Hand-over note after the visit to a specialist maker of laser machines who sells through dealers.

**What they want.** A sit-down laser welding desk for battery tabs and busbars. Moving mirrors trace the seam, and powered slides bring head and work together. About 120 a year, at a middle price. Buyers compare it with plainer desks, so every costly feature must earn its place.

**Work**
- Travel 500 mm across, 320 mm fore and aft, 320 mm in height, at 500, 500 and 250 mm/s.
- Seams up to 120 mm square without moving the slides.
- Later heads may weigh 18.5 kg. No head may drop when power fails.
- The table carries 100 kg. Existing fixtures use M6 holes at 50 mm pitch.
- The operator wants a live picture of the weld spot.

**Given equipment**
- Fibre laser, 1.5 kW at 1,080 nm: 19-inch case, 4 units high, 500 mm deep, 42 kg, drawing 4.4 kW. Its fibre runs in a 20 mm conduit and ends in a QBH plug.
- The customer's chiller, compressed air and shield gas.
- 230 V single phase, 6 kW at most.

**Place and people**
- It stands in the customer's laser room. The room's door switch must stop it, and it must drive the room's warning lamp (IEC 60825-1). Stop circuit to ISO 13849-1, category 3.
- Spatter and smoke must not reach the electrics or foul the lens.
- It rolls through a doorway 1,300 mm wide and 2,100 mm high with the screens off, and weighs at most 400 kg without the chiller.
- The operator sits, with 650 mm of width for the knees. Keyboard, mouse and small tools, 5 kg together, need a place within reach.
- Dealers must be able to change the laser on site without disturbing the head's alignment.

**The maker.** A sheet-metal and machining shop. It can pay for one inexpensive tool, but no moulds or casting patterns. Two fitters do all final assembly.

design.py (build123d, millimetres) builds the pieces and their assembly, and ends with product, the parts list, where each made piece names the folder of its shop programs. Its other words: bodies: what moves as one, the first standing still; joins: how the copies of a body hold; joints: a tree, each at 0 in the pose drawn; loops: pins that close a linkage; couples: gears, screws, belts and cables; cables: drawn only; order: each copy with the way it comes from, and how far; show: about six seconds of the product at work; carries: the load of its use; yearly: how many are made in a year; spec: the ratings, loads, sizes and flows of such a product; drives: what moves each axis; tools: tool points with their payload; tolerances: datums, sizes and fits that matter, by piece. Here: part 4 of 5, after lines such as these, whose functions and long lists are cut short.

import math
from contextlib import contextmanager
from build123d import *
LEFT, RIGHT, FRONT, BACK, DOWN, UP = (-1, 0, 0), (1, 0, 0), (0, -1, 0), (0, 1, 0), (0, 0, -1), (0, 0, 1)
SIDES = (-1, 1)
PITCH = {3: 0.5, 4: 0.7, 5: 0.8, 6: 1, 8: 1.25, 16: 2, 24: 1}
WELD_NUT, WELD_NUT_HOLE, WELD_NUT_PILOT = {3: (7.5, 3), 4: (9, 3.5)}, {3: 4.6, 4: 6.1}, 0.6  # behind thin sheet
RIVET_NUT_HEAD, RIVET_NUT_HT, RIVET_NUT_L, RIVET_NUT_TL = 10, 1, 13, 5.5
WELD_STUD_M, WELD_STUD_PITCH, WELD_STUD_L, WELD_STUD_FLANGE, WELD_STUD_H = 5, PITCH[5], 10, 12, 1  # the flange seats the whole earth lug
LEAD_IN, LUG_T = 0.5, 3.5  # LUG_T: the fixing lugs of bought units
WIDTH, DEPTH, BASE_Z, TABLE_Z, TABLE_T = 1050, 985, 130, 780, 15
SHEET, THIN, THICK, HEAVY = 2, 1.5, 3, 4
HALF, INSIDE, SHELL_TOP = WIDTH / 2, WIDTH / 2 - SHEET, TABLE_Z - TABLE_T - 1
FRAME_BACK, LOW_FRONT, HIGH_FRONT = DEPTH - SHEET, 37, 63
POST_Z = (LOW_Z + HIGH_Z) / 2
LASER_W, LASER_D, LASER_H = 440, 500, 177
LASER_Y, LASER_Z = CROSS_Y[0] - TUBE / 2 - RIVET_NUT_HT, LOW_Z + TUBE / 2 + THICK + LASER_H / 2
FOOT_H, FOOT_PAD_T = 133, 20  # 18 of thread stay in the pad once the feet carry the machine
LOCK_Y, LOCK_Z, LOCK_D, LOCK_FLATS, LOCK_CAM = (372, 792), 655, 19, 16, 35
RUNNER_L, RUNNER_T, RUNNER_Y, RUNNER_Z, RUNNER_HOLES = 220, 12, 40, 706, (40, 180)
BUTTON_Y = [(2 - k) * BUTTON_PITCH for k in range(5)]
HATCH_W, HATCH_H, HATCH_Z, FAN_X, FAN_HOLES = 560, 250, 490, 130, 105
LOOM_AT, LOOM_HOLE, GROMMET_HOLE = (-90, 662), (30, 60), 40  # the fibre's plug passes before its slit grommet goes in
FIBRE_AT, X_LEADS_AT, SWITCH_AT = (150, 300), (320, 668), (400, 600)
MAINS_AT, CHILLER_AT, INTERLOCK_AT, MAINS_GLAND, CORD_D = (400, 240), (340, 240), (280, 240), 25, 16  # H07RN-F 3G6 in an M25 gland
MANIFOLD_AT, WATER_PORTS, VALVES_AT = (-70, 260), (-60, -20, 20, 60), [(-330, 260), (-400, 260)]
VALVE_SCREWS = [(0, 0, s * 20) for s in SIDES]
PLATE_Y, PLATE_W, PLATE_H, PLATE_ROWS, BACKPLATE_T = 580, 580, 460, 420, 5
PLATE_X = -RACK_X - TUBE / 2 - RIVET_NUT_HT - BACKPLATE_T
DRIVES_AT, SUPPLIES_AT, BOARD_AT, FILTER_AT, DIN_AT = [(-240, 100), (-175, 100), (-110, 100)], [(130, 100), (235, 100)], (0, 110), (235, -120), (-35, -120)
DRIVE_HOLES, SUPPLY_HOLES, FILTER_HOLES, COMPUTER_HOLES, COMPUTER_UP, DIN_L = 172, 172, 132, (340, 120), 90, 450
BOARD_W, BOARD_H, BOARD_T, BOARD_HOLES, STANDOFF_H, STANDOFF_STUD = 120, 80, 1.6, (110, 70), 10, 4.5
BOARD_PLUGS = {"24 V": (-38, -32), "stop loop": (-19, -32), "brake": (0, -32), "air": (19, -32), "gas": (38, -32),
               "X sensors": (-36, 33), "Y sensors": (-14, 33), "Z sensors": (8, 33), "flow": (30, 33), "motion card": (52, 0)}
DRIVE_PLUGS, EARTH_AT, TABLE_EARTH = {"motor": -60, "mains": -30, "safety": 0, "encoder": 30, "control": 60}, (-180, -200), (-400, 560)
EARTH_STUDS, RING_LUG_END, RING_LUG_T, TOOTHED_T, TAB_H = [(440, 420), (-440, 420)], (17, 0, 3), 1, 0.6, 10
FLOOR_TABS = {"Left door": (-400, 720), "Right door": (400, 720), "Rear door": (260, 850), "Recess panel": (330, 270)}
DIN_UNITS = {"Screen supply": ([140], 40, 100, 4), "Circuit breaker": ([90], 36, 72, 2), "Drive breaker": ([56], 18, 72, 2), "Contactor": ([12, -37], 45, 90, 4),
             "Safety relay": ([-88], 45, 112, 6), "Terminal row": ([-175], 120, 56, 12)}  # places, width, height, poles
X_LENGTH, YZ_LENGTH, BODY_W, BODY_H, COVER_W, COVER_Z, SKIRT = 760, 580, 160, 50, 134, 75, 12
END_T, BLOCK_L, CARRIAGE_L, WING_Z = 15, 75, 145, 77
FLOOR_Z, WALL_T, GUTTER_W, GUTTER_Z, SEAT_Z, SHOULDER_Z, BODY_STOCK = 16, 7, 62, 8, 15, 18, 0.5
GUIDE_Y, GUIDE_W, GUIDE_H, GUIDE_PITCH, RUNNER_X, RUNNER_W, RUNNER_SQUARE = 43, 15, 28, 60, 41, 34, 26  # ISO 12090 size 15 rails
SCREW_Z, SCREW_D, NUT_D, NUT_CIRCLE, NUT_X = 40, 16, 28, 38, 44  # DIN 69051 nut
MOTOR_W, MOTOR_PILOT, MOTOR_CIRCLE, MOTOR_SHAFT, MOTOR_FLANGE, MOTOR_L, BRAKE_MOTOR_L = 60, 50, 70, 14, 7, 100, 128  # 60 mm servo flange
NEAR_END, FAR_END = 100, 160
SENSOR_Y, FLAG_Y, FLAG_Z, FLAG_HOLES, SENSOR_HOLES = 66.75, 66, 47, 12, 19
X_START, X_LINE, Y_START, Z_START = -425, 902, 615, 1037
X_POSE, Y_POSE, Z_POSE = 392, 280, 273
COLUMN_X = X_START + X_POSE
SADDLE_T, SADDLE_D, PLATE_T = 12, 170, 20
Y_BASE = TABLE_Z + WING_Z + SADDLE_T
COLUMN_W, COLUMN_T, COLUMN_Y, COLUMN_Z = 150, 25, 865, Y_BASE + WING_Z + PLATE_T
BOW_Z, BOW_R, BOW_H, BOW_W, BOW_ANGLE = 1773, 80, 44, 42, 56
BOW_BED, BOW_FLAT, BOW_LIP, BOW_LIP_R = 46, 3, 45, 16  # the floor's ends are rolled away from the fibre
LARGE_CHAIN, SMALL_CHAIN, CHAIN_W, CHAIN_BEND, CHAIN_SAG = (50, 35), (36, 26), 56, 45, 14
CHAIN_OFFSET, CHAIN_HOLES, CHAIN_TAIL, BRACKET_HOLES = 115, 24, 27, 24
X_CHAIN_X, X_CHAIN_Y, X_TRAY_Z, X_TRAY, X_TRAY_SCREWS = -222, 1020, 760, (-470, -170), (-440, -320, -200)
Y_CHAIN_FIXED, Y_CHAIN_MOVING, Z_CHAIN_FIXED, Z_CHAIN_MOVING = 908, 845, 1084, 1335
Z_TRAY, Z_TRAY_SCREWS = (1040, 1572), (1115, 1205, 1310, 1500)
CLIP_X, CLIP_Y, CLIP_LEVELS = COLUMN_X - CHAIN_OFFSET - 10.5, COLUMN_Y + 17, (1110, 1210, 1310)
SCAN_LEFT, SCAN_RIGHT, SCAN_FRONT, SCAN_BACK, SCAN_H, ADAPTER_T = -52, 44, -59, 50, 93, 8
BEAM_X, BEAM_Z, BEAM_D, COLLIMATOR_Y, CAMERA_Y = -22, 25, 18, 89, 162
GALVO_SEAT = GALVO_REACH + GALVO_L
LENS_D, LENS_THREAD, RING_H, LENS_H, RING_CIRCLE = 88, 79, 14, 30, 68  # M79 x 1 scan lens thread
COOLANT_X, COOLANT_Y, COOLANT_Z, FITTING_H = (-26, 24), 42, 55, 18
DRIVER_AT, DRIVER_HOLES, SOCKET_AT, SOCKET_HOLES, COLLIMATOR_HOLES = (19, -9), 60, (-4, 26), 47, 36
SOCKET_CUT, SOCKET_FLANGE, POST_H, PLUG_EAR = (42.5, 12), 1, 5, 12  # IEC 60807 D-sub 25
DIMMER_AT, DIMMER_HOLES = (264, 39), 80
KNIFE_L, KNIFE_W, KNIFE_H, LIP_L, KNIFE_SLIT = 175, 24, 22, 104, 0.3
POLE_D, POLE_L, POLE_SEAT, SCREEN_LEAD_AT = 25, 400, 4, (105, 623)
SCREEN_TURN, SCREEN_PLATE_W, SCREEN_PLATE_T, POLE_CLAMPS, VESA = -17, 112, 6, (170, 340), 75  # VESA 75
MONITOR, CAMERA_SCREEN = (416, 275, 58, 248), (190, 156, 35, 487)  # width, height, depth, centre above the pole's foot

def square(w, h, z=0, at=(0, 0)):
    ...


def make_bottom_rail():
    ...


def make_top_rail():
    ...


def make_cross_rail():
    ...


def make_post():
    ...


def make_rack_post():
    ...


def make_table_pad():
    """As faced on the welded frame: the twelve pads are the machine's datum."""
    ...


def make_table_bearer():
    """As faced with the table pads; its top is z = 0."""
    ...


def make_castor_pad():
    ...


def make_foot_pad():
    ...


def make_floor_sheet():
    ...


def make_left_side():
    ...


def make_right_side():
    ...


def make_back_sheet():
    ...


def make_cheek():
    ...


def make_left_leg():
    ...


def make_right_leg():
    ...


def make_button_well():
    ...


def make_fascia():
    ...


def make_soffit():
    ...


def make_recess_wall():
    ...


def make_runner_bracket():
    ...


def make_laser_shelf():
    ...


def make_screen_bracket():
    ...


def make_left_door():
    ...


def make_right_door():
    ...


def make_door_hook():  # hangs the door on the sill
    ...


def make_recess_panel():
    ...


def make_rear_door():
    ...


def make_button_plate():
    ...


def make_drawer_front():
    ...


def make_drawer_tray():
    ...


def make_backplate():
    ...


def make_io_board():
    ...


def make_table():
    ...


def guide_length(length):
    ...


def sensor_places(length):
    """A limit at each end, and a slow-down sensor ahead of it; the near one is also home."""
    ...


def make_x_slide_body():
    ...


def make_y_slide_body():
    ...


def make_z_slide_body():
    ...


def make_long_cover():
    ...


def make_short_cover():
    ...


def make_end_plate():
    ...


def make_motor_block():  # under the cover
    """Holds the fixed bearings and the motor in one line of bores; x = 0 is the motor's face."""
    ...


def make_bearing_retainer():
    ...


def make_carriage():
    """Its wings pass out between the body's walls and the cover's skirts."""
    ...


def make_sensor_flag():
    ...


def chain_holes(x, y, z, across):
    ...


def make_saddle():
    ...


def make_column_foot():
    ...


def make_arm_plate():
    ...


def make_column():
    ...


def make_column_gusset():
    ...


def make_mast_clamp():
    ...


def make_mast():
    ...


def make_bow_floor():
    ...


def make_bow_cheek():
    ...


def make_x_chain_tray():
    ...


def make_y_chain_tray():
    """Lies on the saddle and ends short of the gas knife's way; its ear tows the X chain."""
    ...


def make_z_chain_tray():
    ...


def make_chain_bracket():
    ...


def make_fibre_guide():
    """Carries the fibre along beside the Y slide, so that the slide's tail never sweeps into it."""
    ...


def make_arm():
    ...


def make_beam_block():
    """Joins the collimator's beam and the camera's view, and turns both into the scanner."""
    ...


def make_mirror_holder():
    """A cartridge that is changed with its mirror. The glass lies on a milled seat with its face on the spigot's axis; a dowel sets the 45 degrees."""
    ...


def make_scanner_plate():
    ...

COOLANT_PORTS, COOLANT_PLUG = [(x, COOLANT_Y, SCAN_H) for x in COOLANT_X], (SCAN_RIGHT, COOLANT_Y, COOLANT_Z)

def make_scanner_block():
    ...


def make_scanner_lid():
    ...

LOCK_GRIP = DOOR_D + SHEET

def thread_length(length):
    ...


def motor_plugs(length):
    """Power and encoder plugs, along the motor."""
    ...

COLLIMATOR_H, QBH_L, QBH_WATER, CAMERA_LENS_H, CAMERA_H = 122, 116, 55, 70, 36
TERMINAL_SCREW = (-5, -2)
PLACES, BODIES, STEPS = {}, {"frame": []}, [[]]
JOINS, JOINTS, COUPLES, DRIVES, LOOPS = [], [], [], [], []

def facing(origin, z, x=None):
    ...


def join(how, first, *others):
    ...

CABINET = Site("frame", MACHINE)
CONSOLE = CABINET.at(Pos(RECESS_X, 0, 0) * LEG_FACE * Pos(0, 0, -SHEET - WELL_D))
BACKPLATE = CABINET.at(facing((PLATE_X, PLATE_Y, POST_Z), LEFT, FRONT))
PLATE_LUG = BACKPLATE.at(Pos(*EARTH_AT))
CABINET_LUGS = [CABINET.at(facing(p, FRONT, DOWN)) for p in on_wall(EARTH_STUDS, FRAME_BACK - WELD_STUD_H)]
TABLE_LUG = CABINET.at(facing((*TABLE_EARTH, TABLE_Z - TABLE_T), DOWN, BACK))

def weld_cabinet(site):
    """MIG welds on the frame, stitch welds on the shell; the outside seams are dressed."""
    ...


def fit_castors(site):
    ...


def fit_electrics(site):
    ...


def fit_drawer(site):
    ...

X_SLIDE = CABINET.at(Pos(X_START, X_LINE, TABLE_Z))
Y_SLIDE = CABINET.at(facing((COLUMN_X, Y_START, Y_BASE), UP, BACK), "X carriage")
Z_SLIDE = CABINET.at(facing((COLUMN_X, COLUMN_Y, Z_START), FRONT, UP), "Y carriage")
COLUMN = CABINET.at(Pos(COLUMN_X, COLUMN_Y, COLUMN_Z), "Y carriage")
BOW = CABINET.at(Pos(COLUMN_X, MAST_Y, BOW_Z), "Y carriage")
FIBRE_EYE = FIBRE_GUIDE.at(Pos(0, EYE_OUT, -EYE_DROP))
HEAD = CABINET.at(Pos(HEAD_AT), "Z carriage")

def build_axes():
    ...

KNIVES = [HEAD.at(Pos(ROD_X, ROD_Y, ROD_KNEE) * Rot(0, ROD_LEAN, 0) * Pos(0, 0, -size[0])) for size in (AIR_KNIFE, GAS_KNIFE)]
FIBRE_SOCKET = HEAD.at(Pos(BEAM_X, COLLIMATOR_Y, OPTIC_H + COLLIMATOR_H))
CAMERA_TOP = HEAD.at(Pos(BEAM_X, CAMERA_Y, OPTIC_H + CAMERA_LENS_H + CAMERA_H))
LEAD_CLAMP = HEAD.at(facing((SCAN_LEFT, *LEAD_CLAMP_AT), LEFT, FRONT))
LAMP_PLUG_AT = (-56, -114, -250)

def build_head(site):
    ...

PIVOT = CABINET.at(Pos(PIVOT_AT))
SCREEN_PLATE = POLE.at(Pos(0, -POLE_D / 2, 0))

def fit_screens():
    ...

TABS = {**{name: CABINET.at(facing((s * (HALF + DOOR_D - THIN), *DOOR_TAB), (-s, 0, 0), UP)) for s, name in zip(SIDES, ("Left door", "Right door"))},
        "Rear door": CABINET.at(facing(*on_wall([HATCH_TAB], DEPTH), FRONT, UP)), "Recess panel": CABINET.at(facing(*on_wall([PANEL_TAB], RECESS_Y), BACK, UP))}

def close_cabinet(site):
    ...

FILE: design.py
class Chain:
    """An energy chain of inner and outer links. Its site has the fixed pin as origin, x toward the loop and z toward the towed run."""

    def __init__(self, axis, site, size, count, still, towed_pin, sense):
        self.axis, self.site, self.size, self.count, self.still, self.towed_pin, self.sense = axis, site, size, count, still, towed_pin, sense
        self.drawn = self.bends(0)
        self.links = []
        for k, bend in enumerate(self.drawn):
            link = (self.links[-1].at(Pos(size[0], 0, 0)) if k else site).at(Rot(0, -bend, 0))
            self.links.append(link.at(body=self.joint(k)) if k >= still else link)  # links that never leave the tray have no hinge

    def joint(self, k):
        return f"{self.axis} chain link {k + 1}"

    def shape(self, start, turn):
        bends = [CHAIN_BEND * max(0, min(k + 1, start + turn) - max(k, start)) for k in range(self.count)]
        bends[-1] += CHAIN_SAG
        tip, heading = 0j, 0
        for bend in bends:
            heading += math.radians(bend)
            tip += self.size[0] * complex(math.cos(heading), math.sin(heading))
        return bends, tip

    def bends(self, travel):
        """The angle at each pin once the axis has moved so far: the loop rolls along the tray."""
        pitch, goal = self.size[0], complex(self.towed_pin[0] + self.sense * travel, self.towed_pin[1])
        start, turn = (self.count - 3 + goal.real / pitch) / 2, 180 / CHAIN_BEND
        for _ in range(80):
            bends, tip = self.shape(start, turn)
            start += (goal - tip).real / (4 * pitch)
            turn -= (goal - tip).imag / (2 * pitch * (self.count - start - turn + 1))
        return bends

    def fit(self, *grips):
        """grips: the sheet between the fixed and the towed end and their nuts, or 0 over tapped holes."""
        grade, high = "Large" if self.size == LARGE_CHAIN else "Small", self.size[1]
        towed = self.site.at(Pos(self.towed_pin[0], 0, self.towed_pin[1]), f"{self.axis} carriage")
        links = [link.copy(f"{grade} chain {'outer' if k % 2 else 'inner'} link") for k, link in enumerate(self.links)]
        clamps = [self.links[k].copy(f"{grade} chain cable clamp") for k in (0, -1)]
        self.site.step([end.copy(f"{grade} chain end") for end in (self.site, towed)] + links + clamps, UP, 5, [(0, 100 * self.sense, 0)])
        for end, grip in zip((self.site, towed), grips):
            end.screws("Button screw M4x14", chain_holes(-CHAIN_TAIL, 0, LUG_T - high / 2, BACK), UP, 43)
            if grip:
                end.screws("Lock nut", chain_holes(-CHAIN_TAIL, 0, -high / 2 - grip, BACK), DOWN, 20)
        for k in range(self.still, self.count):
            link = self.links[k]
            JOINTS.append({"name": link.body, "type": "hinge", "on": self.links[k - 1].body, "moves": link.body,
                           "at": link.point((0, 0, 0)), "axis": link.way(FRONT),
                           "range": [round(-3 * (k > self.still) - self.drawn[k], 2), round(CHAIN_BEND + 3 - self.drawn[k], 2)], "limp": True})
        LOOPS.append({"between": [self.links[-1].body, towed.body], "at": towed.point((0, 0, 0)), "axis": towed.way(FRONT)})

    def pose(self, travel):
        bends = self.bends(travel)
        return {self.joint(k): round(bends[k] - self.drawn[k], 3) for k in range(self.still, self.count - 2)}


Y_TRAY_Z = Y_BASE + HEAVY
X_CHAIN = Chain("X", CABINET.at(facing((X_CHAIN_X, X_CHAIN_Y, X_TRAY_Z + LARGE_CHAIN[1] / 2), UP, LEFT)), LARGE_CHAIN, 13, 2, (0, Y_TRAY_Z - X_TRAY_Z), -1)
Y_CHAIN = Chain("Y", CABINET.at(facing((COLUMN_X - CHAIN_OFFSET, Y_CHAIN_FIXED, Y_TRAY_Z + SMALL_CHAIN[1] / 2), UP, FRONT), "X carriage"),
                SMALL_CHAIN, 15, 4, (Y_CHAIN_FIXED - Y_CHAIN_MOVING, WING_Z - HEAVY), -1)
Z_CHAIN = Chain("Z", CABINET.at(facing((COLUMN_X - CHAIN_OFFSET, COLUMN_Y - SMALL_CHAIN[1] / 2, Z_CHAIN_FIXED), FRONT, UP), "Y carriage"),
                SMALL_CHAIN, 21, 9, (Z_CHAIN_MOVING - Z_CHAIN_FIXED, WING_Z), 1)
CHAINS = (X_CHAIN, Y_CHAIN, Z_CHAIN)

weld_cabinet(CABINET)
fit_castors(CABINET)
fit_electrics(CABINET)
fit_drawer(CABINET)
close_cabinet(CABINET)
build_axes()
build_head(HEAD)
X_CHAIN.fit(THICK, HEAVY)
Y_CHAIN.fit(0, THICK)
Z_CHAIN.fit(THICK, THICK)
join("glue", "Z chain tray-1", *CABINET.at(body="Y carriage").put_all("Cable clip", [Pos(CLIP_X, CLIP_Y, z) for z in CLIP_LEVELS], BACK))
fit_screens()

# ---------------------------------------------------------------- Cables and hoses

CABLES = []
SHEATH, GREY, HOSE, WATER, EARTH = "black rubber", "light grey plastic", "white plastic", "#f0b89a plastic", "#9ac020 plastic"
LANE, LAYER, FIBRE_D = 7, 4, 20


def run(site, radius, *corners):
    """Straight runs with round corners."""
    points = [Vector(c) for c in corners]
    ways = [(b - a).normalized() for a, b in zip(points, points[1:])]
    marks = [(points[0], ways[0])]
    for p, before, after in zip(points[1:], ways, ways[1:]):
        lead = radius * math.tan(math.radians(before.get_angle(after)) / 2)
        marks += [(p - before * lead, before), (p + after * lead, after)]
    return [mark for p, way in marks + [(points[-1], ways[-1])] for mark in held(site, p, way)]


def held(site, point, way):
    return [[site.body, site.point(point), site.way(way)]]


def hang(site, *points):
    """A free loop."""
    return [[site.body, site.point(p), None] for p in points]


def cable(d, finish, *stretches):
    marks = sum(stretches, [])
    marks = marks[:1] + [b for a, b in zip(marks, marks[1:]) if math.dist(a[1], b[1]) > 0.5]
    for before, mark, after in zip(marks, marks[1:], marks[2:]):
        a, p, b = (Vector(m[1]) for m in (before, mark, after))
        mark[2] = mark[2] or [round(v, 6) for v in ((p - a).normalized() + (b - p).normalized()).normalized()]
    CABLES.append({"d": d, "finish": finish, "through": marks})


def wire(d, *corners, site=CABINET, finish=SHEATH):
    cable(d, finish, run(site, 3.2 * d, *corners))


def on_plate(x, y, z):
    """A point over the backplate, in the cabinet."""
    return PLATE_X - z, PLATE_Y - x, POST_Z + y


def jumper(d, a, b, high, finish=SHEATH):
    x = on_plate(0, 0, high)[0]
    wire(d, a, (x, *a[1:]), (x, *b[1:]), b, finish=finish)


def drive_plug(axis, plug):
    x, y = DRIVES_AT["XYZ".index(axis)]
    return on_plate(x + {"motor": -4, "mains": 5}.get(plug, 0), y + DRIVE_PLUGS[plug], 148)


def board_plug(name):
    return on_plate(BOARD_AT[0] + BOARD_PLUGS[name][0], BOARD_AT[1] + BOARD_PLUGS[name][1], STANDOFF_H + BOARD_T)


def terminal(name, pole, side, unit=0):
    places, width, high, poles = DIN_UNITS[name]
    return on_plate(places[unit] + (pole + 0.5 - poles / 2) * width / poles, DIN_AT[1] + side * 32, high - 20)


def supply(k, x):
    return on_plate(SUPPLIES_AT[k][0] + x, SUPPLIES_AT[k][1] - 71, 18)


def to_back(plug, x, z, y=905):
    """From a plug on the backplate to the loom along the back of the cabinet."""
    return [plug, (x, *plug[1:]), (x, plug[1], z), (x, y, z)]


def in_chain(chain, across, up):
    return [mark for link in chain.links for mark in held(link, (chain.size[0] / 2, across, up), RIGHT)]


def lane_height(lane):
    return LOOM_AT[1] - LANE * lane


def to_saddle(lane, layer, *inside):
    """Out through the back of the cabinet and along the X chain."""
    a, b = LANE * lane, LAYER * layer
    x, y, z = LOOM_AT[0] - b, X_CHAIN_Y + a, X_TRAY_Z + LARGE_CHAIN[1] / 2 - b
    return run(CABINET, 23, *inside, (x, inside[-1][1], lane_height(lane)), (x, y, lane_height(lane)), (x, y, z), (X_CHAIN_X, y, z)) + in_chain(X_CHAIN, -a, -b)


def to_column(lane, layer, *inside):
    a, b = LANE * lane, LAYER * layer
    x, y = COLUMN_X - CHAIN_OFFSET + a, X_CHAIN_Y + a
    turn = run(ON_SADDLE, 41 + a, (X_CHAIN_X + 10, y, TOWED_Z + b), (x, y, TOWED_Z + b), (x, Y_CHAIN_FIXED + 20, Y_TRAY_Z + SMALL_CHAIN[1] / 2 + b))
    return to_saddle(lane, layer, *inside) + turn + in_chain(Y_CHAIN, a, b)


def to_head(lane, *inside):
    x, y, z = COLUMN_X - CHAIN_OFFSET + LANE * lane, COLUMN_Y - SMALL_CHAIN[1] / 2 + LAYER, COLUMN_Z - PLATE_T + SMALL_CHAIN[1] / 2 + LAYER
    rise = run(ON_COLUMN, 23, (x, Y_CHAIN_MOVING + 2, z), (x, y + 24, z), (x, y, Z_TRAY[0] - 10), (x, y, Z_CHAIN_FIXED))
    out = held(ON_ARM, (x, y - WING_Z - 38, Z_CHAIN_MOVING - 19), FRONT)
    return to_column(lane, -1, *inside) + rise + in_chain(Z_CHAIN, -LANE * lane, -LAYER) + out


def up_column(lane, *inside):
    """On from the Y chain, through the clips behind the Z chain's tray."""
    x, z = COLUMN_X - CHAIN_OFFSET + LANE * lane, COLUMN_Z - PLATE_T + SMALL_CHAIN[1] / 2 - LAYER
    return to_column(lane, 1, *inside) + run(ON_COLUMN, 23, (x, Y_CHAIN_MOVING + 10, z), (x, 915, z), (x, CLIP_Y, CLIP_LEVELS[0] - 20), (x, CLIP_Y, CLIP_LEVELS[-1] + 10))


def from_screen(size, x, lane):
    """From a plug under a screen's edge to the grommet in the right side, and the corners of its way on through the leg."""
    y, z = SCREEN_LEAD_AT[0], SCREEN_LEAD_AT[1] + lane
    behind = [(x, 0, 350), (x, 0, 130), (x + 21, -50, 60)] if size == CAMERA_SCREEN else []
    loop = hang(SCREEN_PLATE, *behind, (-2 - lane, -160, -5)) + hang(CABINET, (622 - lane, 118, 665))
    return held(SCREEN_PLATE, (x, 4 - size[2], size[3] - size[1] / 2), DOWN) + loop, [(HALF + 15, y, z), (440, y, z)], z


def sensor_lead(site, length, crosses=False):
    """Comes in beside the motor block, crosses under the screw if that is on the far side, and runs on from sensor to sensor."""
    x, y, z, places = length - BLOCK_L - 2.5, SENSOR_Y + 3.5, FLOOR_Z + 1.6, sensor_places(length)
    for a, b in zip(places, places[1:]):
        wire(3, (a + 13, y, z), (b - 13, y, z), site=site)
    way = [(length + 2, -y, z), (x, -y, z), (x, -35, z), (x, 0, GUTTER_Z + 3), (x, 35, z), (x, y, z)] if crosses else [(length + 2, y, z)]
    return run(site, 10, *way, (places[-1] + 13, y, z))


ON_SADDLE, ON_COLUMN, ON_ARM = (CABINET.at(body=f"{axis} carriage") for axis in "XYZ")
TOWED_Z = Y_TRAY_Z + LARGE_CHAIN[1] / 2
PLUG_REACH = MOTOR_W / 2 + 12
FLOW_SWITCHES = [(MANIFOLD_AT[0] + sum(ports) / 2, MANIFOLD_AT[1]) for ports in (WATER_PORTS[:2], WATER_PORTS[2:])]
COMPUTER_FRONT, COMPUTER_BACK, COMPUTER_TOP = PLATE_Y - 155, PLATE_Y + 155, POST_Z + COMPUTER_UP + 100
MOTOR_LEADS = (("motor", 7, -462), ("encoder", 6, -452))  # plug, diameter, and the x at which it runs, out from the drives


def wire_slides():
    hole_x, hole_z = X_LEADS_AT
    for k, (plug, d, out) in enumerate(MOTOR_LEADS):
        x, z, low = hole_x + 8 * k - 4, TABLE_Z + SCREW_Z, 626 + 8 * k
        end = X_START + X_LENGTH + motor_plugs(MOTOR_L)[k]
        wire(d, *to_back(drive_plug("X", plug), out, low, 880), (x, 880, low), (x, 930, hole_z - 3), (x, 1015, hole_z - 3),
             (end, 1015, z), (end, X_LINE + PLUG_REACH, z))

        lane, end, z = 1.5 + k, Y_START + YZ_LENGTH + motor_plugs(MOTOR_L)[k], TOWED_Z + LAYER
        x, y = -130 - LANE * lane, X_CHAIN_Y + LANE * lane
        cable(d, SHEATH, to_saddle(lane, 1, *to_back(drive_plug("Y", plug), out, lane_height(lane))),
              run(ON_SADDLE, 23, (X_CHAIN_X + 10, y, z), (x, y, z), (x, end, Y_BASE + SCREW_Z), (COLUMN_X - PLUG_REACH, end, Y_BASE + SCREW_Z)))

        lane, end = -0.5 - k, Z_START + YZ_LENGTH + motor_plugs(BRAKE_MOTOR_L)[k]
        coupler = ON_COLUMN.at(facing((-40 - 26 * k, 1062 - 26 * k, 1545 - 35 * k), (0, 1, 2)))
        coupler.put("Cable coupler", Pos(), UP)
        cable(d, GREY, up_column(lane, *to_back(drive_plug("Z", plug), out, lane_height(lane))), hang(ON_COLUMN, (-80 - 10 * k, 975, 1445)),
              run(coupler, 0, (0, 0, -26), (0, 0, -4)))
        cable(d, GREY, run(coupler, 0, (0, 0, 4), (0, 0, 26)), hang(ON_COLUMN, (-48 - 7 * k, 1040, 1652), (-66 - 7 * k, 935, 1690 + 8 * k)),
              held(ON_COLUMN, (COLUMN_X - PLUG_REACH + 6, COLUMN_Y - SCREW_Z + 10, end), FRONT))

    y, z = X_LINE + SENSOR_Y + 3.5, TABLE_Z + FLOOR_Z + 1.6
    cable(3, SHEATH, run(CABINET, 10, *to_back(board_plug("X sensors"), -325, 640, 880), (hole_x, 880, 640), (hole_x, 930, hole_z + 5), (hole_x, 1002, hole_z + 5),
                         (352, 1002, z), (352, y, z), (340, y, z)), sensor_lead(X_SLIDE, X_LENGTH))
    x, y, z = COLUMN_X - SENSOR_Y - 3.5, X_CHAIN_Y + LANE / 2, Y_BASE + FLOOR_Z + 1.6
    cable(3, SHEATH, to_saddle(0.5, 1, *to_back(board_plug("Y sensors"), -330, lane_height(0.5))),
          run(ON_SADDLE, 12, (X_CHAIN_X + 10, y, TOWED_Z + LAYER), (-132, y, TOWED_Z + LAYER), (-132, 1214, z), (x, 1214, z), (x, 1200, z)),
          sensor_lead(Y_SLIDE, YZ_LENGTH))
    cable(3, GREY, up_column(-2.75, *to_back(board_plug("Z sensors"), -330, lane_height(-2.75))),
          hang(ON_COLUMN, (-162, 880, 1540), (-123, 876, 1632), (-50, 872, 1695), (14, 864, 1692)), sensor_lead(Z_SLIDE, YZ_LENGTH, crosses=True))
    cable(4, SHEATH, up_column(-2.23, *to_back(board_plug("brake"), -345, lane_height(-2.23))),
          hang(ON_COLUMN, (-98, 975, 1447), (-74, 1062, 1560), (-62, 1038, 1648), (-78, 935, 1686)),
          held(ON_COLUMN, (COLUMN_X - PLUG_REACH + 3, COLUMN_Y - SCREW_Z + 10, Z_START + YZ_LENGTH + motor_plugs(BRAKE_MOTOR_L)[0] + 6), FRONT))


def wire_head():
    def from_port(lane, x, face, rise):
        y = 900 + 10 * lane
        return (x, face, MANIFOLD_AT[1]), (x, y, MANIFOLD_AT[1]), (x, y, rise), (LOOM_AT[0] + LAYER, y, 580)

    cable(7, SHEATH, to_head(-2.5, *to_back(supply(1, -30), -360, lane_height(-2.5), 885)),
          hang(ON_ARM, (-125, 680, 1328), (-88, 610, 1326), (-86, 530, 1332), (-86, 478, 1385), (-66, 442, 1424)),
          held(HEAD, (*SOCKET_AT, SCAN_H + THICK + 42), DOWN))
    outside, inside, level = from_screen(CAMERA_SCREEN, -66, 4)
    cable(5, SHEATH, outside, to_head(-1.5, *inside, (440, 850, level), (0, 850, lane_height(-1.5))),
          hang(ON_ARM, (-115, 685, 1338), (-75, 645, 1385), (-62, 618, 1450), (-54, 582, 1492)),
          held(CAMERA_TOP, (10, -10, 42), DOWN))
    # The head's water runs through the fibre plug, then through the scanner block
    flow, back = (to_head(side / 2, *from_port(side / 2, MANIFOLD_AT[0] + port, FRAME_BACK - 36, 480)) for side, port in zip((1, -1), WATER_PORTS[:1:-1]))
    front, rear = (FIBRE_SOCKET.at(facing((0, 0, QBH_WATER), (0, side, 1))) for side in SIDES)
    outlet, inlet = (HEAD.at(Pos(port)) for port in COOLANT_PORTS)
    cable(6, WATER, flow, hang(ON_ARM, (-85, 692, 1345), (-45, 638, 1395), (-36, 606, 1480), (-52, 549, 1532)), held(rear, (0, 0, 22), DOWN))
    cable(6, WATER, held(front, (0, 0, 22), UP), hang(ON_ARM, (-48, 417, 1526), (-24, 378, 1470), (-14, 432, 1395)), held(inlet, (0, 0, FITTING_H), DOWN))
    cable(6, WATER, back, hang(ON_ARM, (-105, 685, 1350), (-99, 567, 1391), (-96, 485, 1402)), held(outlet, (0, 0, FITTING_H), DOWN))
    for port in WATER_PORTS[:2]:  # the laser's own flow and return
        wire(12, *[(MANIFOLD_AT[0] + port, y, MANIFOLD_AT[1]) for y in (FRAME_BACK - 36, LASER_Y + LASER_D + 20)], finish=WATER)
    drops = ([(-104, 660, 1316), (-102, 500, 1316), (-110, 435, 1298), (-120, 404, 1240)],
             [(-97, 660, 1316), (-95, 545, 1316), (-118, 484, 1280), (-148, 470, 1190), (-157, 420, 1112)])
    for lane, (x, _), drop, knife in zip((1.5, 2.5), VALVES_AT, drops, KNIVES):
        cable(6, HOSE, to_head(lane, *from_port(lane, x, FRAME_BACK - 30, 460)), hang(ON_ARM, *drop), held(knife, (-KNIFE_W / 2 - 11, 0, 20), DOWN))
    cable(3, SHEATH, held(CAMERA_TOP, (5.5, -10, 38), LEFT), held(CAMERA_TOP, (-14, -4, 10), DOWN))  # the supply pair leaves the video lead at its plug
    cable(3, SHEATH, held(CAMERA_TOP, (-9, 26, 5), BACK), hang(ON_ARM, (-78, 618, 1400)), held(HEAD, (SCAN_LEFT - 6, DIMMER_AT[0] - 30, DIMMER_AT[1] + 23), DOWN))
    cable(6, SHEATH, held(HEAD, (SCAN_LEFT - 7, DIMMER_AT[0] - 52, DIMMER_AT[1] + 14), FRONT), hang(ON_ARM, (-102, 500, 1296)),
          run(LEAD_CLAMP, 0, (-8, 0, 3), (8, 0, 3)), hang(ON_ARM, (-104, 315, 1235)), run(HEAD.at(Pos(LAMP_PLUG_AT)), 0, (0, 0, 60), (0, 0, -20)))
    # A bight of 1350 hangs behind the cabinet, at a radius of 150 or more. X takes 690 of it at most, and Y and Z draw 170 up through the eye
    over = [mark for angle in (BOW_BED, BOW_BED / 2, 0, -24) for mark in held(BOW.at(Rot(-angle, 0, 0)), (0, 0, BOW_R + SHEET + FIBRE_D / 2 + 0.3), FRONT)]
    cable(FIBRE_D, SHEATH, run(CABINET, 0, *[(FIBRE_AT[0], y, FIBRE_AT[1]) for y in (LASER_Y + LASER_D + 30, DEPTH + 20)]),
          hang(CABINET, (135, 1255, 210), (-15, 1455, 225)), hang(ON_SADDLE, (-90, 1390, 455), (0, 1210, 630)), run(FIBRE_EYE, 0, (0, 0, -10), (0, 0, 15)),
          hang(ON_COLUMN, (0, 1045, 1550), (COLUMN_X + 5, 1018, 1740)), over, hang(ON_ARM, (-53, 575, 1705)), held(FIBRE_SOCKET, (0, 0, QBH_L), DOWN))
    deck = BEAM_Z + GALVO_SEAT
    for aside in (-1.5, 1.5):  # coil and encoder of each galvanometer; supply and signal from the socket
        x = 9 + aside
        wire(2, (DRIVER_AT[0] - 15, aside, deck + 6.5), (BEAM_X + 13, aside, deck + 6.5), site=HEAD)
        wire(2, (x, DRIVER_AT[1] - 24, deck + 8), (x, -GALVO_SEAT - 5.5, deck + 8), (aside, -GALVO_SEAT - 5.5, BEAM_Z + 13), site=HEAD)
        wire(2, (x, DRIVER_AT[1] + 22, deck + 7), (x, SOCKET_AT[1], deck + 7), (x, SOCKET_AT[1], SCAN_H + THICK - 5), site=HEAD)


def wire_mains():
    (x, z), breaker = MAINS_AT, terminal("Circuit breaker", 0.5, 1)
    cable(CORD_D, SHEATH, held(CABINET, (1175, 120, 9), (-4, 5, 0)), hang(CABINET, (930, 460, 9), (710, 840, 14), (600, 1060, 90), (470, 1130, 210)),
          run(CABINET, 52, (x, DEPTH + 40, z), (x, 915, z), (x, 940, SWITCH_AT[1] - 28)))
    wire(12, (x, FRAME_BACK - 60, SWITCH_AT[1]), (x, 880, SWITCH_AT[1]), (x, 880, 430), *to_back(breaker, -420, 430, 880)[::-1])
    for k, side in enumerate(SIDES):  # live and neutral
        line, load = (on_plate(FILTER_AT[0] + side * 12, FILTER_AT[1] + end * 46 + side * 3, 45) for end in SIDES)
        jumper(5, terminal("Circuit breaker", k, -1), line, 84 + 7 * k)
        jumper(5, load, terminal("Terminal row", 10 + k, 1), 145 + 7 * k)
        jumper(5, terminal("Terminal row", 10 + k, -1), terminal("Contactor", 2 - k, -1, 1), 127 - 7 * k)
        jumper(5, terminal("Contactor", 2 - k, 1, 1), terminal("Contactor", 2 - k, 1), 88 + 7 * k)
        jumper(5, terminal("Contactor", 2 - k, -1), terminal("Drive breaker", k, -1), 88 + 7 * k)
    wire(10, *to_back(terminal("Contactor", 1.5, -1), -450, 225, 885), (-180, 885, 225), (-180, LASER_Y + LASER_D, 225))
    wire(5, *to_back(terminal("Terminal row", 7, 1), -345, 395, 880), (-200, 880, 395), (-200, 780, 395), (-200, 780, 460), (-200, COMPUTER_BACK, 460))
    jumper(7, terminal("Drive breaker", 0.5, 1), drive_plug("Z", "mains"), 200)
    for a, b in ("ZY", "YX"):
        jumper(7, tuple(Vector(drive_plug(a, "mains")) + (0, 10, 0)), drive_plug(b, "mains"), 172)
    for k in range(2):
        jumper(5, terminal("Terminal row", 8 + k, 1), supply(k, 30), 122 + 6 * k)
    jumper(5, terminal("Terminal row", 8, -1), terminal("Screen supply", 1.5, -1), 140)


def wire_earth():
    def from_lug(lug):
        return held(lug, RING_LUG_END, RIGHT)

    cable(5, EARTH, from_lug(CABINET_LUGS[0]), hang(CABINET, (425, 958, 365)), held(CABINET, (MAINS_AT[0] + 4, 932, 430), UP))  # the cord's own core
    cable(5, EARTH, from_lug(CABINET_LUGS[1]), hang(CABINET, (-430, 940, 310), (-385, 830, 290)), held(CABINET, terminal("Terminal row", 4, -1), RIGHT))
    cable(5, EARTH, from_lug(PLATE_LUG), hang(BACKPLATE, (-135, -196, 36), (-152, -176, 76)), held(CABINET, terminal("Terminal row", 6, -1), RIGHT))
    wire(5, *to_back(terminal("Terminal row", 5, -1), -375, 250, 880), (-205, 880, 250), (-205, LASER_Y + LASER_D, 250), finish=EARTH)
    x, y, z = TABLE_EARTH[0], TABLE_EARTH[1] + RING_LUG_END[0], TABLE_Z - TABLE_T - RING_LUG_END[2]
    wire(5, (x, y, z), (x, 650, z), *to_back(terminal("Terminal row", 4, 1), x, 410, 650)[::-1], finish=EARTH)
    for name, at in FLOOR_TABS.items():  # push-on leads
        cable(4, EARTH, held(TABS[name], (0, 0, TAB_H), UP), held(CABINET, (*at, BASE_Z + SHEET + TAB_H), DOWN))


def wire_controls():
    jumper(4, supply(0, -30), board_plug("24 V"), 50)
    jumper(4, supply(0, -15), terminal("Safety relay", 2, 1), 135)
    jumper(4, supply(0, 0), terminal("Terminal row", 2, 1), 54)
    x, z = CHILLER_AT  # run signal and alarm of the chiller, in series with the flow switches
    cable(9, SHEATH, held(CABINET, (1500, 400, 5), (-3, 2, 0)), hang(CABINET, (1025, 780, 5), (735, 965, 12), (560, 1140, 70), (400, 1150, 200)),
          run(CABINET, 29, (x, DEPTH + 40, z), (x, 900, z), (200, 900, 205), *to_back(terminal("Terminal row", 3, -1), -348, 205, 900)[::-1]))
    jumper(3, terminal("Terminal row", 3, 1), tuple(Vector(board_plug("flow")) + (0, 4, 0)), 76)
    jumper(3, terminal("Safety relay", 1, 1), board_plug("stop loop"), 115)
    for a, b in ("XY", "YZ"):
        jumper(4, *[tuple(Vector(drive_plug(axis, "control")) + (0, 5 * s, 0)) for axis, s in ((a, -1), (b, 1))], 164)

    def over_plate(d, start, out, y):
        wire(d, start, (out, *start[1:]), (out, y, 692), (-220, y, 692), (-220, y, COMPUTER_TOP))

    over_plate(4, tuple(Vector(drive_plug("Z", "control")) + (0, -5, 0)), -442, 685)
    over_plate(5, board_plug("motion card"), -320, 528)
    over_plate(5, supply(1, -22), -330, 450)  # the scanner cable's XY2-100 tail
    for k, (plug, (x, z), top) in enumerate(zip(("air", "gas", "flow"), VALVES_AT + FLOW_SWITCHES[1:], (70, 70, 60))):
        level = 432 + 5 * k
        wire(3, *to_back(board_plug(plug), -312 - 4 * k, level, 940), (x + 8, 940, 380), (x, FRAME_BACK - 15, 355), (x, FRAME_BACK - 15, z + top))
    for pole, side in enumerate(SIDES):
        level, x = 385 - 5 * pole, side * FAN_X + 30
        wire(3, *to_back(terminal("Terminal row", pole, 1), -332, level, 935), (x, 935, level), (x, DEPTH - 14, level), (x, DEPTH - 14, HATCH_Z - 60))
    wire(6, (-185, COMPUTER_BACK, 490), (-185, 845, 490), (-185, 845, 330), (-185, LASER_Y + LASER_D, 330))
    ends = [terminal("Safety relay", 0, 1), terminal("Safety relay", 0, -1), terminal("Safety relay", 1, -1)]
    for k, y in enumerate(BUTTON_Y):
        level = 440 - 8 * k
        way = [(-405 - 7 * k, 275, level), (-405 - 7 * k, ends[k][1], level), (-405 - 7 * k, *ends[k][1:]), ends[k]] if k < 3 else \
            [(-155 - 12 * k, 275, level), (-155 - 12 * k, 380, 460), (-155 - 12 * k, COMPUTER_FRONT, 460)]
        cable(5, SHEATH, held(CONSOLE, (0, y, -45 if k < 3 else SHEET - 16), DOWN), run(CABINET, 16, (440, 220, level), (440, 275, level), *way))
    outside, inside, level = from_screen(MONITOR, -95, -4)
    cable(9, SHEATH, outside, run(CABINET, 30, *inside, (440, 280, level), (-200, 280, level), (-200, COMPUTER_FRONT, level)))
    for pole, (size, x, lane) in enumerate(((MONITOR, -30, -10.3), (CAMERA_SCREEN, -74, 8.5))):  # 12 V
        outside, inside, level = from_screen(size, x, lane)
        cable(3, SHEATH, outside, run(CABINET, 12, *inside, (440, 280, level), *to_back(terminal("Screen supply", pole, 1), -385 - 5 * pole, level, 280)[::-1]))


def wire_safety():
    for unit in range(2):  # coil and mirror contact of each contactor
        jumper(3, terminal("Safety relay", 2 + unit, -1), terminal("Contactor", 0, -1, unit), 112 - 6 * unit)
        jumper(3, terminal("Safety relay", 5, 1), terminal("Contactor", 3, 1, unit), 112 - 6 * unit)
    jumper(4, terminal("Safety relay", 3, 1), drive_plug("Z", "safety"), 190)  # quick stop and safe torque off
    for a, b in ("ZY", "YX"):
        jumper(4, tuple(Vector(drive_plug(a, "safety")) + (0, 6, 0)), drive_plug(b, "safety"), 163)
    laser_back, (x, z) = LASER_Y + LASER_D, INTERLOCK_AT
    wire(4, *to_back(terminal("Safety relay", 4, 1), -388, 402, 892), (-165, 892, 402), (-165, 892, 345), (-165, laser_back, 345))
    wire(5, (x, DEPTH - 16, z), (x, 912, z), (200, 912, 217), *to_back(terminal("Safety relay", 4, -1), -395, 217, 912)[::-1])
    (left, level), (right, _), y = *FLOW_SWITCHES, FRAME_BACK - 32
    wire(3, (right - 15, y + 14, level + 50), (left + 15, y + 14, level + 50))
    wire(3, (left - 8, y, level + 50), (left - 8, laser_back, level + 50))


wire_slides()
wire_head()
wire_mains()
wire_earth()
wire_controls()
wire_safety()



def traverse(start, end, seconds):
    strides = math.ceil(max(abs(b - a) / chain.size[0] for a, b, chain in zip(start, end, CHAINS)) * 1.6)
    for k in range(1, strides + 1):
        move = {}
        for a, b, chain in zip(start, end, CHAINS):
            travel = round(a + (b - a) * k / strides, 2)
            move |= {chain.axis: travel, **chain.pose(travel)}
        yield {"move": move, "seconds": round(seconds / strides, 3), "steady": True}


def weld_seam():
    """The mirrors trace a square seam."""
    for a, b in ((1, 1), (-1, 1), (-1, -1), (1, -1), (1, 1), (0, 0)):
        yield {"move": {"first mirror": 6 * a, "second mirror": 6 * b}, "seconds": 0.15, "steady": True}


FIRST_WELD, SECOND_WELD = (NEAR_END - X_POSE, NEAR_END - Y_POSE, -130), (X_LENGTH - FAR_END - X_POSE, -60, -130)
PARKED = (60, YZ_LENGTH - FAR_END - Y_POSE, YZ_LENGTH - FAR_END - Z_POSE)
SHOW = [*traverse((0, 0, 0), FIRST_WELD, 1.2), *weld_seam(), *traverse(FIRST_WELD, SECOND_WELD, 1.6), *weld_seam(),
        *traverse(SECOND_WELD, PARKED, 1.4), *traverse(PARKED, (0, 0, 0), 0.8)]

# ---------------------------------------------------------------- Pieces

S235, DC01, STAINLESS, FREE_CUTTING = "mild steel S235", "steel DC01", "stainless steel 304", "free-cutting steel 11SMnPb30"
AL6061, AL6063, AL5052 = "aluminium 6061-T6", "aluminium 6063-T6", "aluminium 5052-H32"
BLACK, WHITE, RED, SILVER, ZINC = "#1d2022 paint", "#f4f4f2 paint", "#e0362b paint", "anodised aluminium", "zinc steel"


def made(material, finish, *names, **more):
    return {name: {"folder": name.lower().replace(" ", "_"), "material": material, "finish": finish, **more} for name in names}


def bought(what, material, finish, grams, *threads):
    return {"bought": what, "material": material, "finish": finish, "grams": grams, **({"threads": sum(threads, [])} if threads else {})}


def threads(points, way, d, length, pitch=None, male=False):
    return [{"male": male, "d": d, "pitch": pitch or PITCH[d], "from": list(p), "to": list(Vector(p) + Vector(way) * length)} for p in points]


def guide_set(size, length):
    what = f"profile rail and carriage 15, standard, {guide_length(length)} long, 11.4 kN, with two preloaded blocks"
    return {f"{size} guide rail": bought(what, "bearing steel", "ground steel", round(1.45 * guide_length(length))),
            f"{size} rail block": bought(what, "bearing steel", "ground steel", 180, threads(square(RUNNER_SQUARE, RUNNER_SQUARE, GUIDE_H), DOWN, 4, 5))}


def screw_set(name, length, lead):
    what = f"ball screw and nut 16 x {lead}, thread {thread_length(length)} long, ends machined"
    return {f"{name} ball screw": bought(what, "bearing steel", "bright steel", round(1.54 * thread_length(length)), threads([(0, 0, 27)], DOWN, 12, 13, 1, True)),
            f"{name} ball nut": bought(what, "bearing steel", "grey steel", 241)}


def motor_set(name, what, grams):
    return {name: bought(what, "aluminium", "black paint", grams), f"{name} rotor": bought(what, "steel", "bright steel", 320)}


ORIGIN = [(0, 0, 0)]
PANEL_THREAD = threads(ORIGIN, DOWN, 22, 16, 1.5, True)
SERVO = "AC servo motor 60 mm, 230 V 400 W, 1.27 N m, 3000 rpm, with 17-bit absolute encoder"
GALVO = "galvanometer scanner motor 28 mm, 15 V, 0.02 N m, with pinned flange, angle encoder and 2 kW silica mirror of 14 mm aperture"
CAMERA_LENS = "camera lens 50 mm, C-mount, with OD 6 blocking filter for 1080 nm"
CASTOR = "swivel castor, top plate 100 x 85, 80 x 32 polyurethane, 150 kg"
FOOT = "levelling foot M16 x 90, base 80, rubber pad, 800 kg"
LOCK = "quarter-turn cabinet lock for a 19 mm double-D hole, grip 16, with keys"
RUNNER = "ball-bearing drawer slide 27 x 220, part extension, with hold-in detent, 15 kg"
LENS = "f-theta scan lens 254 mm, 1080 nm, M79 x 1, with protective window"
MAIN_SWITCH = "rotary cam switch 40 A, 2 poles, 0-1, lockable, 22 mm mounting"
ANGULAR = "angular contact ball bearing 7001, 12 x 28 x 8, sealed, for pairing"
MONITORS = {"Monitor": ("LCD monitor 18.5 inch, 12 V 20 W, VESA 75", 1700, 900), "Camera screen": ("LCD video monitor 8 inch, 12 V 6 W, VESA 75", 450, 200)}

PIECES = {
    **made(S235, BLACK, "Bottom rail", "Top rail", "Cross rail", "Post", "Rack post", "Table pad", "Table bearer", "Castor pad", "Laser shelf", "Screen bracket"),
    **made(S235, BLACK, "Foot pad", threads=threads(ORIGIN, UP, 16, FOOT_PAD_T)),
    **made(DC01, BLACK, "Floor sheet", "Left side", "Right side", "Back sheet", "Cheek", "Left leg", "Right leg", "Button well", "Fascia", "Soffit",
           "Recess wall", "Runner bracket", "Recess panel", "Rear door"),
    **made(DC01, WHITE, "Left door", "Right door", "Door hook", "Bow floor", "Bow cheek", "X chain tray", "Z chain tray", "Chain bracket", "Fibre guide"),
    **made(S235, WHITE, "Mast", "Y chain tray", "Screen plate"),
    **made(DC01, RED, "Button plate", "Drawer front", "Drawer tray"),
    **made(DC01, ZINC, "Sensor flag"),
    **made("structural steel S355", ZINC, "Bearing retainer"),
    **made(S235, ZINC, "Backplate"),
    **made(AL6063, WHITE, "X slide body", "Y slide body", "Z slide body"),
    **made(AL5052, WHITE, "Long cover", "Short cover"),
    **made(AL6061, WHITE, "End plate", "Column", "Column gusset"),
    **made(AL6061, SILVER, "Table", "Motor block", "Carriage", "Saddle", "Column foot", "Arm plate", "Mast clamp", "Pole clamp", "Arm", "Beam block",
           "Mirror holder", "Scanner plate", "Scanner block", "Scanner lid", "Scanner cover", "Knife hanger", "Air knife", "Gas knife", "Air lip", "Gas lip",
           "Swing arm", "Pivot cap", "Screen pole"),
    **made(AL6061, "black anodised aluminium", "Lens ring", threads=threads([(0, 0, RING_H)], DOWN, LENS_THREAD, 6.8, 1)),
    **made(STAINLESS, "stainless steel", "Knife rod"),
    **made(FREE_CUTTING, ZINC, "Pivot post"),
    **made("FR4", "green", "IO board"),
    **{name: {"bought": "ISO4762 " + name.split()[-1]} for name in PLACES if name.startswith("Cap screw")},
    **{name: {"bought": "ISO7380 " + name.split()[-1]} for name in PLACES if name.startswith("Button screw")},
    "Panel screw": {"bought": "ISO7380 M4x10", "finish": "blackened steel"},
    "Lock nut": {"bought": "ISO10511 M4"},
    **{f"Weld nut M{m}": bought(f"hexagon weld nut M{m} with pilot", S235, "black paint", 1, threads([(0, 0, high)], DOWN, m, high + WELD_NUT_PILOT))
       for m, (_, high) in WELD_NUT.items()},
    "Rivet nut": bought("blind rivet nut M5, flat head, sheet 0.5-3, steel", ZINC, ZINC, 1.96, threads([(0, 0, RIVET_NUT_HT - RIVET_NUT_L)], UP, 5, RIVET_NUT_TL)),
    "Weld stud": bought("earthing weld stud M5 x 10 with 12 mm contact flange, steel 4.8, copper plated", S235, "copper plated steel", 2,
                        threads([(0, 0, 2)], UP, 5, WELD_STUD_L - 2, male=True)),
    "Earth stud": {"bought": "ISO7380 M5x8", "finish": "brass"},
    "Earth nut": {"bought": "ISO4032 M5"},
    "Ring lug": bought("uninsulated crimp ring lug 6 mm2, M5", "copper, tinned", "tin", 1.4),
    "Earth tab": bought("weld-on earth tab 6.3 x 0.8", S235, "nickel", 0.8),
    "Toothed washer": bought("toothed lock washer 5.3 x 10", "spring steel", ZINC, 0.3),
    "Toothed washer M4": bought("toothed lock washer 4.3 x 8", "spring steel", ZINC, 0.2),
    "Set screw": {"bought": "ISO4026 M4x6"},
    "Dowel": {"bought": "ISO2338 6x20"},
    "Stop pin": {"bought": "ISO2338 8x16"},
    "Foot locknut": {"bought": "ISO4035 M16"},
    "Standoff": bought("hexagon standoff M3 x 10, male and female", "brass", "brass", 2,
                       threads(ORIGIN, DOWN, 3, STANDOFF_STUD, male=True), threads([(0, 0, STANDOFF_H)], DOWN, 3, 7)),
    "Castor fork": bought(CASTOR, "steel", "black paint", 620),
    "Castor wheel": bought(CASTOR, "PA6", "dark grey plastic", 160),
    "Foot stud": bought(FOOT, "steel", ZINC, 420, threads([(0, 0, FOOT_H)], DOWN, 16, 90, male=True)),
    "Foot sole": bought(FOOT, "PA6", "#f07820 plastic", 70),
    "Cam lock": bought(LOCK, "zinc", "chrome", 30, threads(ORIGIN, UP, LOCK_D, LOCK_GRIP, 1, True)),
    "Cam lock nut": bought(LOCK, "steel", ZINC, 3, threads(ORIGIN, UP, LOCK_D, 3, 1)),
    "Lock cam": bought(LOCK, "steel", ZINC, 12),
    "Drawer pull": bought("recessed pull handle 106 x 42", "zinc", "chrome", 110),
    "Drawer slide channel": bought(RUNNER, "steel", ZINC, 110, threads([(0, y, 0) for y in RUNNER_HOLES], RIGHT, 4, 4)),
    "Drawer slide bar": bought(RUNNER, "steel", ZINC, 90, threads([(RUNNER_T, y, 0) for y in RUNNER_HOLES], LEFT, 4, 7.9)),
    "Emergency stop button": bought("emergency stop button 22 mm, 40 mm head, twist release", "PA6", "red plastic", 28, PANEL_THREAD),
    "Key switch": bought("panel key switch 22 mm, 2 positions, maintained", "zinc", "chrome", 36, PANEL_THREAD),
    "Start button": bought("industrial push button 22 mm, momentary, flush", "PA6", "#1fa080 plastic", 15, PANEL_THREAD),
    "Contact block": bought("contact block for 22 mm operators, 2 contacts, 10 A, with fixing ring", "PA6", "grey plastic", 32, threads(ORIGIN, UP, 22, 16, 1.5)),
    "Legend ring": bought("legend ring 40 mm for 22 mm operators", "PC", "yellow plastic", 1),
    "USB socket": bought("USB panel socket 22 mm, with dust cap", "PA6", "black plastic", 18, PANEL_THREAD),
    "Panel nut": bought("lock nut M22 x 1.5", "PA6", "black plastic", 2, threads(ORIGIN, UP, 22, 5, 1.5)),
    "Main switch handle": bought(MAIN_SWITCH, "PA6", "red plastic", 45, PANEL_THREAD),
    "Main switch": bought(MAIN_SWITCH, "PA6 V0", "black plastic", 170, threads(ORIGIN, UP, 22, 16, 1.5)),
    "Cable gland": bought("cable gland M22 x 1.5, for cable of 8 to 14 mm", "PA6", "black plastic", 14, threads(ORIGIN, DOWN, 22, 10, 1.5, True)),
    "Mains gland": bought("cable gland M25 x 1.5, for cable of 13 to 18 mm", "PA6", "black plastic", 19, threads(ORIGIN, DOWN, MAINS_GLAND, 10, 1.5, True)),
    "Mains gland nut": bought("lock nut M25 x 1.5", "PA6", "black plastic", 3, threads(ORIGIN, UP, MAINS_GLAND, 6, 1.5)),
    "Interlock socket": bought("round panel socket 22 mm, 6 poles, keyed", "PA6", "black plastic", 16, PANEL_THREAD),
    "Fibre bush": bought("split snap bush 40 x 26, for 3 mm sheet", "PA6", "black plastic", 12),
    "Cable clip": bought("self-adhesive cable clip 23 x 9", "PA6", "white plastic", 3),
    "Lead clamp": bought("cable saddle for 6 mm, two holes", "PA6", "white plastic", 1),
    "Grommet": bought("rubber grommet, slit, 40 x 24 x 2", "rubber", "black rubber", 4),
    "Loom grommet": bought("rubber grommet, oblong, 30 x 60 x 2", "rubber", "black rubber", 6),
    "Fan": bought("fan 120 x 25, 24 V 4 W", "PBT-GF30", "black plastic", 160, threads(square(FAN_HOLES, FAN_HOLES), UP, 4, 10)),
    "Water manifold": bought("coolant manifold, two circuits, each with a 24 V flow switch", "aluminium", "aluminium", 900, threads(VALVE_SCREWS, FRONT, 4, 8)),
    "Solenoid valve": bought("solenoid valve 2/2 with regulator, 6 mm ports, 24 V 3 W", "aluminium", "aluminium", 190, threads(VALVE_SCREWS, FRONT, 4, 8)),
    "Fibre laser": bought("fibre laser source 1.5 kW, 1080 nm, water-cooled, 19 inch 4U, 230 V 4400 W", "steel", "light grey paint", 42000),
    "Servo drive": bought("AC servo drive 230 V 400 W, 2.8 A, 8.4 A peak, with safe torque off and built-in braking resistor 100 ohm 40 W", "PC-ABS V0", "dark grey plastic", 900),
    "Control supply": bought("enclosed power supply 24 V 150 W", "aluminium", "aluminium", 480),
    "Scanner supply": bought("enclosed power supply, bipolar 15 V 150 W", "aluminium", "aluminium", 520),
    "Mains filter": bought("mains filter 250 V 30 A", "steel", ZINC, 450),

    "Computer": bought("fanless industrial computer 230 V 90 W, with motion card and XY2-100 scan card", "aluminium", "dark grey paint", 4800),
    "DIN rail": bought("DIN rail 35 x 7.5, 450 long", "steel", ZINC, 150),
    "Circuit breaker": bought("circuit breaker C32, 2 poles, 230 V, with DIN rail clip", "PA6 V0", "white plastic", 220),
    "Drive breaker": bought("circuit breaker C10, 1 pole and neutral, 230 V, with DIN rail clip", "PA6 V0", "white plastic", 110),
    "Contactor": bought("contactor 32 A, 3 poles and mirror contact, coil 24 V, with DIN rail clip", "PA6 V0", "grey plastic", 380),
    "Safety relay": bought("safety relay, 2 channels, 24 V, with feedback loop, instant and delayed contacts, with DIN rail clip", "PA6 V0", "yellow plastic", 330),
    "Screen supply": bought("power supply 12 V 60 W, with DIN rail clip", "PC-ABS V0", "grey plastic", 330),
    "Terminal row": bought("row of 12 terminal blocks 6 mm2, with earth and fuse terminals, with DIN rail clip", "PA6 V0", "grey plastic", 260),
    **guide_set("Long", X_LENGTH), **guide_set("Short", YZ_LENGTH),
    **screw_set("X", X_LENGTH, 10), **screw_set("Y", YZ_LENGTH, 10), **screw_set("Z", YZ_LENGTH, 5),
    **motor_set("Servo motor", SERVO, 980), **motor_set("Brake motor", SERVO + " and 24 V spring brake 1.3 N m", 1400),
    "Fixed bearing outer ring": bought(ANGULAR, "bearing steel", "ground steel", 15),
    "Fixed bearing inner ring": bought(ANGULAR, "bearing steel", "ground steel", 7),
    "Floating bearing outer ring": {"bought": "BEARING 6000"},
    "Floating bearing inner ring": {"bought": "BEARING 6000"},
    "Bearing locknut": bought("bearing lock nut M12 x 1, self-locking", "steel", "blackened steel", 13, threads(ORIGIN, UP, 12, 10, 1)),
    "Circlip": {**bought("external circlip 10 x 1", "spring steel", "blackened steel", 0.4), "flexible": True},
    "Coupling": bought("disc coupling 32 x 32 with clamp hubs, bores 10 and 14, 6 N m", "aluminium", "aluminium", 55),
    "Buffer": bought("polyurethane rubber buffer 16 x 20, 95 Shore A, with M4 stud", "rubber", "black rubber", 7, threads(ORIGIN, DOWN, 4, 8, male=True)),
    "Limit sensor": bought("slotted photoelectric limit and home sensor, 24 V, NPN", "PBT-GF30", "black plastic", 4),
    **{f"{grade} chain {part}": bought(f"energy chain {size[1]} x {CHAIN_W}, pitch {size[0]}, with end brackets and strain relief", "PA6-GF30", "black plastic", grams)
       for grade, size, link in (("Large", LARGE_CHAIN, 30), ("Small", SMALL_CHAIN, 17))
       for part, grams in (("inner link", link), ("outer link", link), ("end", link), ("cable clamp", 6))},
    "Galvo motor": bought(GALVO, "steel", "black paint", 150),
    "Galvo rotor and mirror": bought(GALVO, "steel", "chrome", 17),
    "Galvo driver": bought("two-axis galvanometer servo driver module, bipolar 15 V 5 A, XY2-100", "aluminium", "green", 40),
    "Scanner socket": bought("D-sub 25 panel socket", "steel", "nickel", 12),
    "Scanner plug": bought("D-sub 25 plug with hood, for two M3 jack screws", "ABS", "dark grey plastic", 30),
    "Jack post": bought("D-sub screw lock, M3 male and female", "brass", "nickel", 1, threads(ORIGIN, DOWN, 3, 5, male=True), threads([(0, 0, POST_H)], DOWN, 3, POST_H - 0.5)),
    "Field lens": bought(LENS, "aluminium", "black paint", 480, threads([(0, 0, 5)], DOWN, LENS_THREAD, 5, 1, True)),
    "Lens window": bought(LENS, "glass", "clear", 20),
    "Dichroic mirror": bought("dichroic mirror 38 x 26 x 3, fused silica, reflects 1080 nm", "glass", "clear", 7),
    "Camera mirror": bought("front-surface mirror 38 x 26 x 3", "glass", "chrome", 7),
    "Collimator": bought("collimator 60 mm, 2 kW, with pilot and QBH bayonet clamp", "aluminium", "aluminium", 420),
    "Fibre plug": bought("QBH fibre connector, water-cooled, on the laser's delivery fibre", "stainless steel", "stainless steel", 250),
    "Camera lens": bought(CAMERA_LENS, "aluminium", "black paint", 110, threads([(0, 0, -6)], UP, 24, 6, male=True),
                          threads([(0, 0, CAMERA_LENS_H + 4)], DOWN, 25.4, 4, 0.794, True)),
    "Camera filter": bought(CAMERA_LENS, "glass", "clear", 2),
    "Camera": bought("CCD camera 12 V 2 W, C-mount, with movable crosshair", "aluminium", "red paint", 120, threads(ORIGIN, UP, 25.4, 6, 0.794),
                     threads([(*TERMINAL_SCREW, CAMERA_H)], DOWN, 3, 7)),
    "Video plug": bought("BNC video plug", "PVC", "yellow plastic", 10),
    "Camera terminal": bought("pluggable terminal block, 4 poles, with screw flange", "PA6", "green plastic", 9),
    "Lamp dimmer": bought("ring lamp dimmer 12 V", "ABS", "white plastic", 60),
    "Lamp plug": bought("ring lamp plug on its lead", "PVC", "black plastic", 20),
    "Cable coupler": bought("in-line cable coupler, 6 poles, keyed, on the motor's lead", "PA6", "white plastic", 25),
    "Hose elbow": bought("push-in elbow M5, tube 6", "brass", "white plastic", 8, threads([(0, 0, -4)], UP, 5, 4, male=True)),
    "Hose fitting": bought("push-in fitting M6, tube 6, with sealing ring", "stainless steel", "stainless steel", 7, threads([(0, 0, -5)], UP, 6, 5, male=True)),
    "Coolant plug": bought("sealing screw plug M8 x 8, coated thread", "stainless steel", "stainless steel", 2, threads(ORIGIN, DOWN, 8, 8, male=True)),
    "Thrust washer": bought("PTFE washer 20 x 27 x 1", "PTFE", "white plastic", 1),
    "Wave washer": {**bought("wave washer 21 x 36 x 0.4, free height 1.6", "spring steel", "blackened steel", 2), "flexible": True},
    **{name: bought(what, "ABS", "#202224 plastic", case, threads([(x, 0, z) for x, z, _ in square(VESA, VESA)], FRONT, 4, 8))
       for name, (what, case, _) in MONITORS.items()},
    **{f"{name} panel": bought(what, "glass", "#08090c plastic", panel) for name, (what, _, panel) in MONITORS.items()},
    "Keyboard": bought("wireless keyboard, compact", "ABS", "black plastic", 350),
    "Mouse": bought("wireless mouse", "ABS", "black plastic", 70),
}

if __name__ == "__main__":

    def copies(name, piece):
        return [place * piece for place in PLACES[name]]

    assembly = Compound(children=[
        *copies("Floor sheet", make_floor_sheet()),  # Floor sheet
        *copies("Bottom rail", make_bottom_rail()),  # Bottom rail
        *copies("Cross rail", make_cross_rail()),  # Cross rail
        *copies("Castor pad", make_castor_pad()),  # Castor pad
        *copies("Foot pad", make_foot_pad()),  # Foot pad
        *copies("Post", make_post()),  # Post
        *copies("Rack post", make_rack_post()),  # Rack post
        *copies("Laser shelf", make_laser_shelf()),  # Laser shelf
        *copies("Top rail", make_top_rail()),  # Top rail
        *copies("Table pad", make_table_pad()),  # Table pad
        *copies("Table bearer", make_table_bearer()),  # Table bearer
        *copies("Back sheet", make_back_sheet()),  # Back sheet
        *copies("Recess wall", make_recess_wall()),  # Recess wall
        *copies("Cheek", make_cheek()),  # Cheek
        *copies("Left leg", make_left_leg()),  # Left leg
        *copies("Right leg", make_right_leg()),  # Right leg
        *copies("Button well", make_button_well()),  # Button well
        *copies("Soffit", make_soffit()),  # Soffit
        *copies("Runner bracket", make_runner_bracket()),  # Runner bracket
        *copies("Fascia", make_fascia()),  # Fascia
        *copies("Left side", make_left_side()),  # Left side
        *copies("Right side", make_right_side()),  # Right side
        *copies("Screen bracket", make_screen_bracket()),  # Screen bracket
        *copies("Backplate", make_backplate()),  # Backplate
        *copies("IO board", make_io_board()),  # IO board
        *copies("Button plate", make_button_plate()),  # Button plate
        *copies("Drawer tray", make_drawer_tray()),  # Drawer tray
        *copies("Drawer front", make_drawer_front()),  # Drawer front
        *copies("Left door", make_left_door()),  # Left door
        *copies("Door hook", make_door_hook()),  # Door hook
        *copies("Right door", make_right_door()),  # Right door
        *copies("Rear door", make_rear_door()),  # Rear door
        *copies("Recess panel", make_recess_panel()),  # Recess panel
        *copies("Table", make_table()),  # Table
        *copies("X chain tray", make_x_chain_tray()),  # X chain tray
        *copies("X slide body", make_x_slide_body()),  # X slide body
        *copies("Carriage", make_carriage()),  # Carriage
        *copies("Sensor flag", make_sensor_flag()),  # Sensor flag
        *copies("Motor block", make_motor_block()),  # Motor block
        *copies("Bearing retainer", make_bearing_retainer()),  # Bearing retainer
        *copies("End plate", make_end_plate()),  # End plate
        *copies("Long cover", make_long_cover()),  # Long cover
        *copies("Saddle", make_saddle()),  # Saddle
        *copies("Y chain tray", make_y_chain_tray()),  # Y chain tray
        *copies("Y slide body", make_y_slide_body()),  # Y slide body
        *copies("Short cover", make_short_cover()),  # Short cover
        *copies("Column foot", make_column_foot()),  # Column foot
        *copies("Column", make_column()),  # Column
        *copies("Column gusset", make_column_gusset()),  # Column gusset
        *copies("Fibre guide", make_fibre_guide()),  # Fibre guide
        *copies("Chain bracket", make_chain_bracket()),  # Chain bracket
        *copies("Z chain tray", make_z_chain_tray()),  # Z chain tray
        *copies("Z slide body", make_z_slide_body()),  # Z slide body
        *copies("Arm plate", make_arm_plate()),  # Arm plate
        *copies("Arm", make_arm()),  # Arm
        *copies("Mast", make_mast()),  # Mast
        *copies("Bow floor", make_bow_floor()),  # Bow floor
        *copies("Bow cheek", make_bow_cheek()),  # Bow cheek
        *copies("Mast clamp", make_mast_clamp()),  # Mast clamp
        *copies("Beam block", make_beam_block()),  # Beam block
        *copies("Mirror holder", make_mirror_holder()),  # Mirror holder
        *copies("Scanner plate", make_scanner_plate()),  # Scanner plate
        *copies("Scanner block", make_scanner_block()),  # Scanner block
        *copies("Scanner lid", make_scanner_lid()),  # Scanner lid
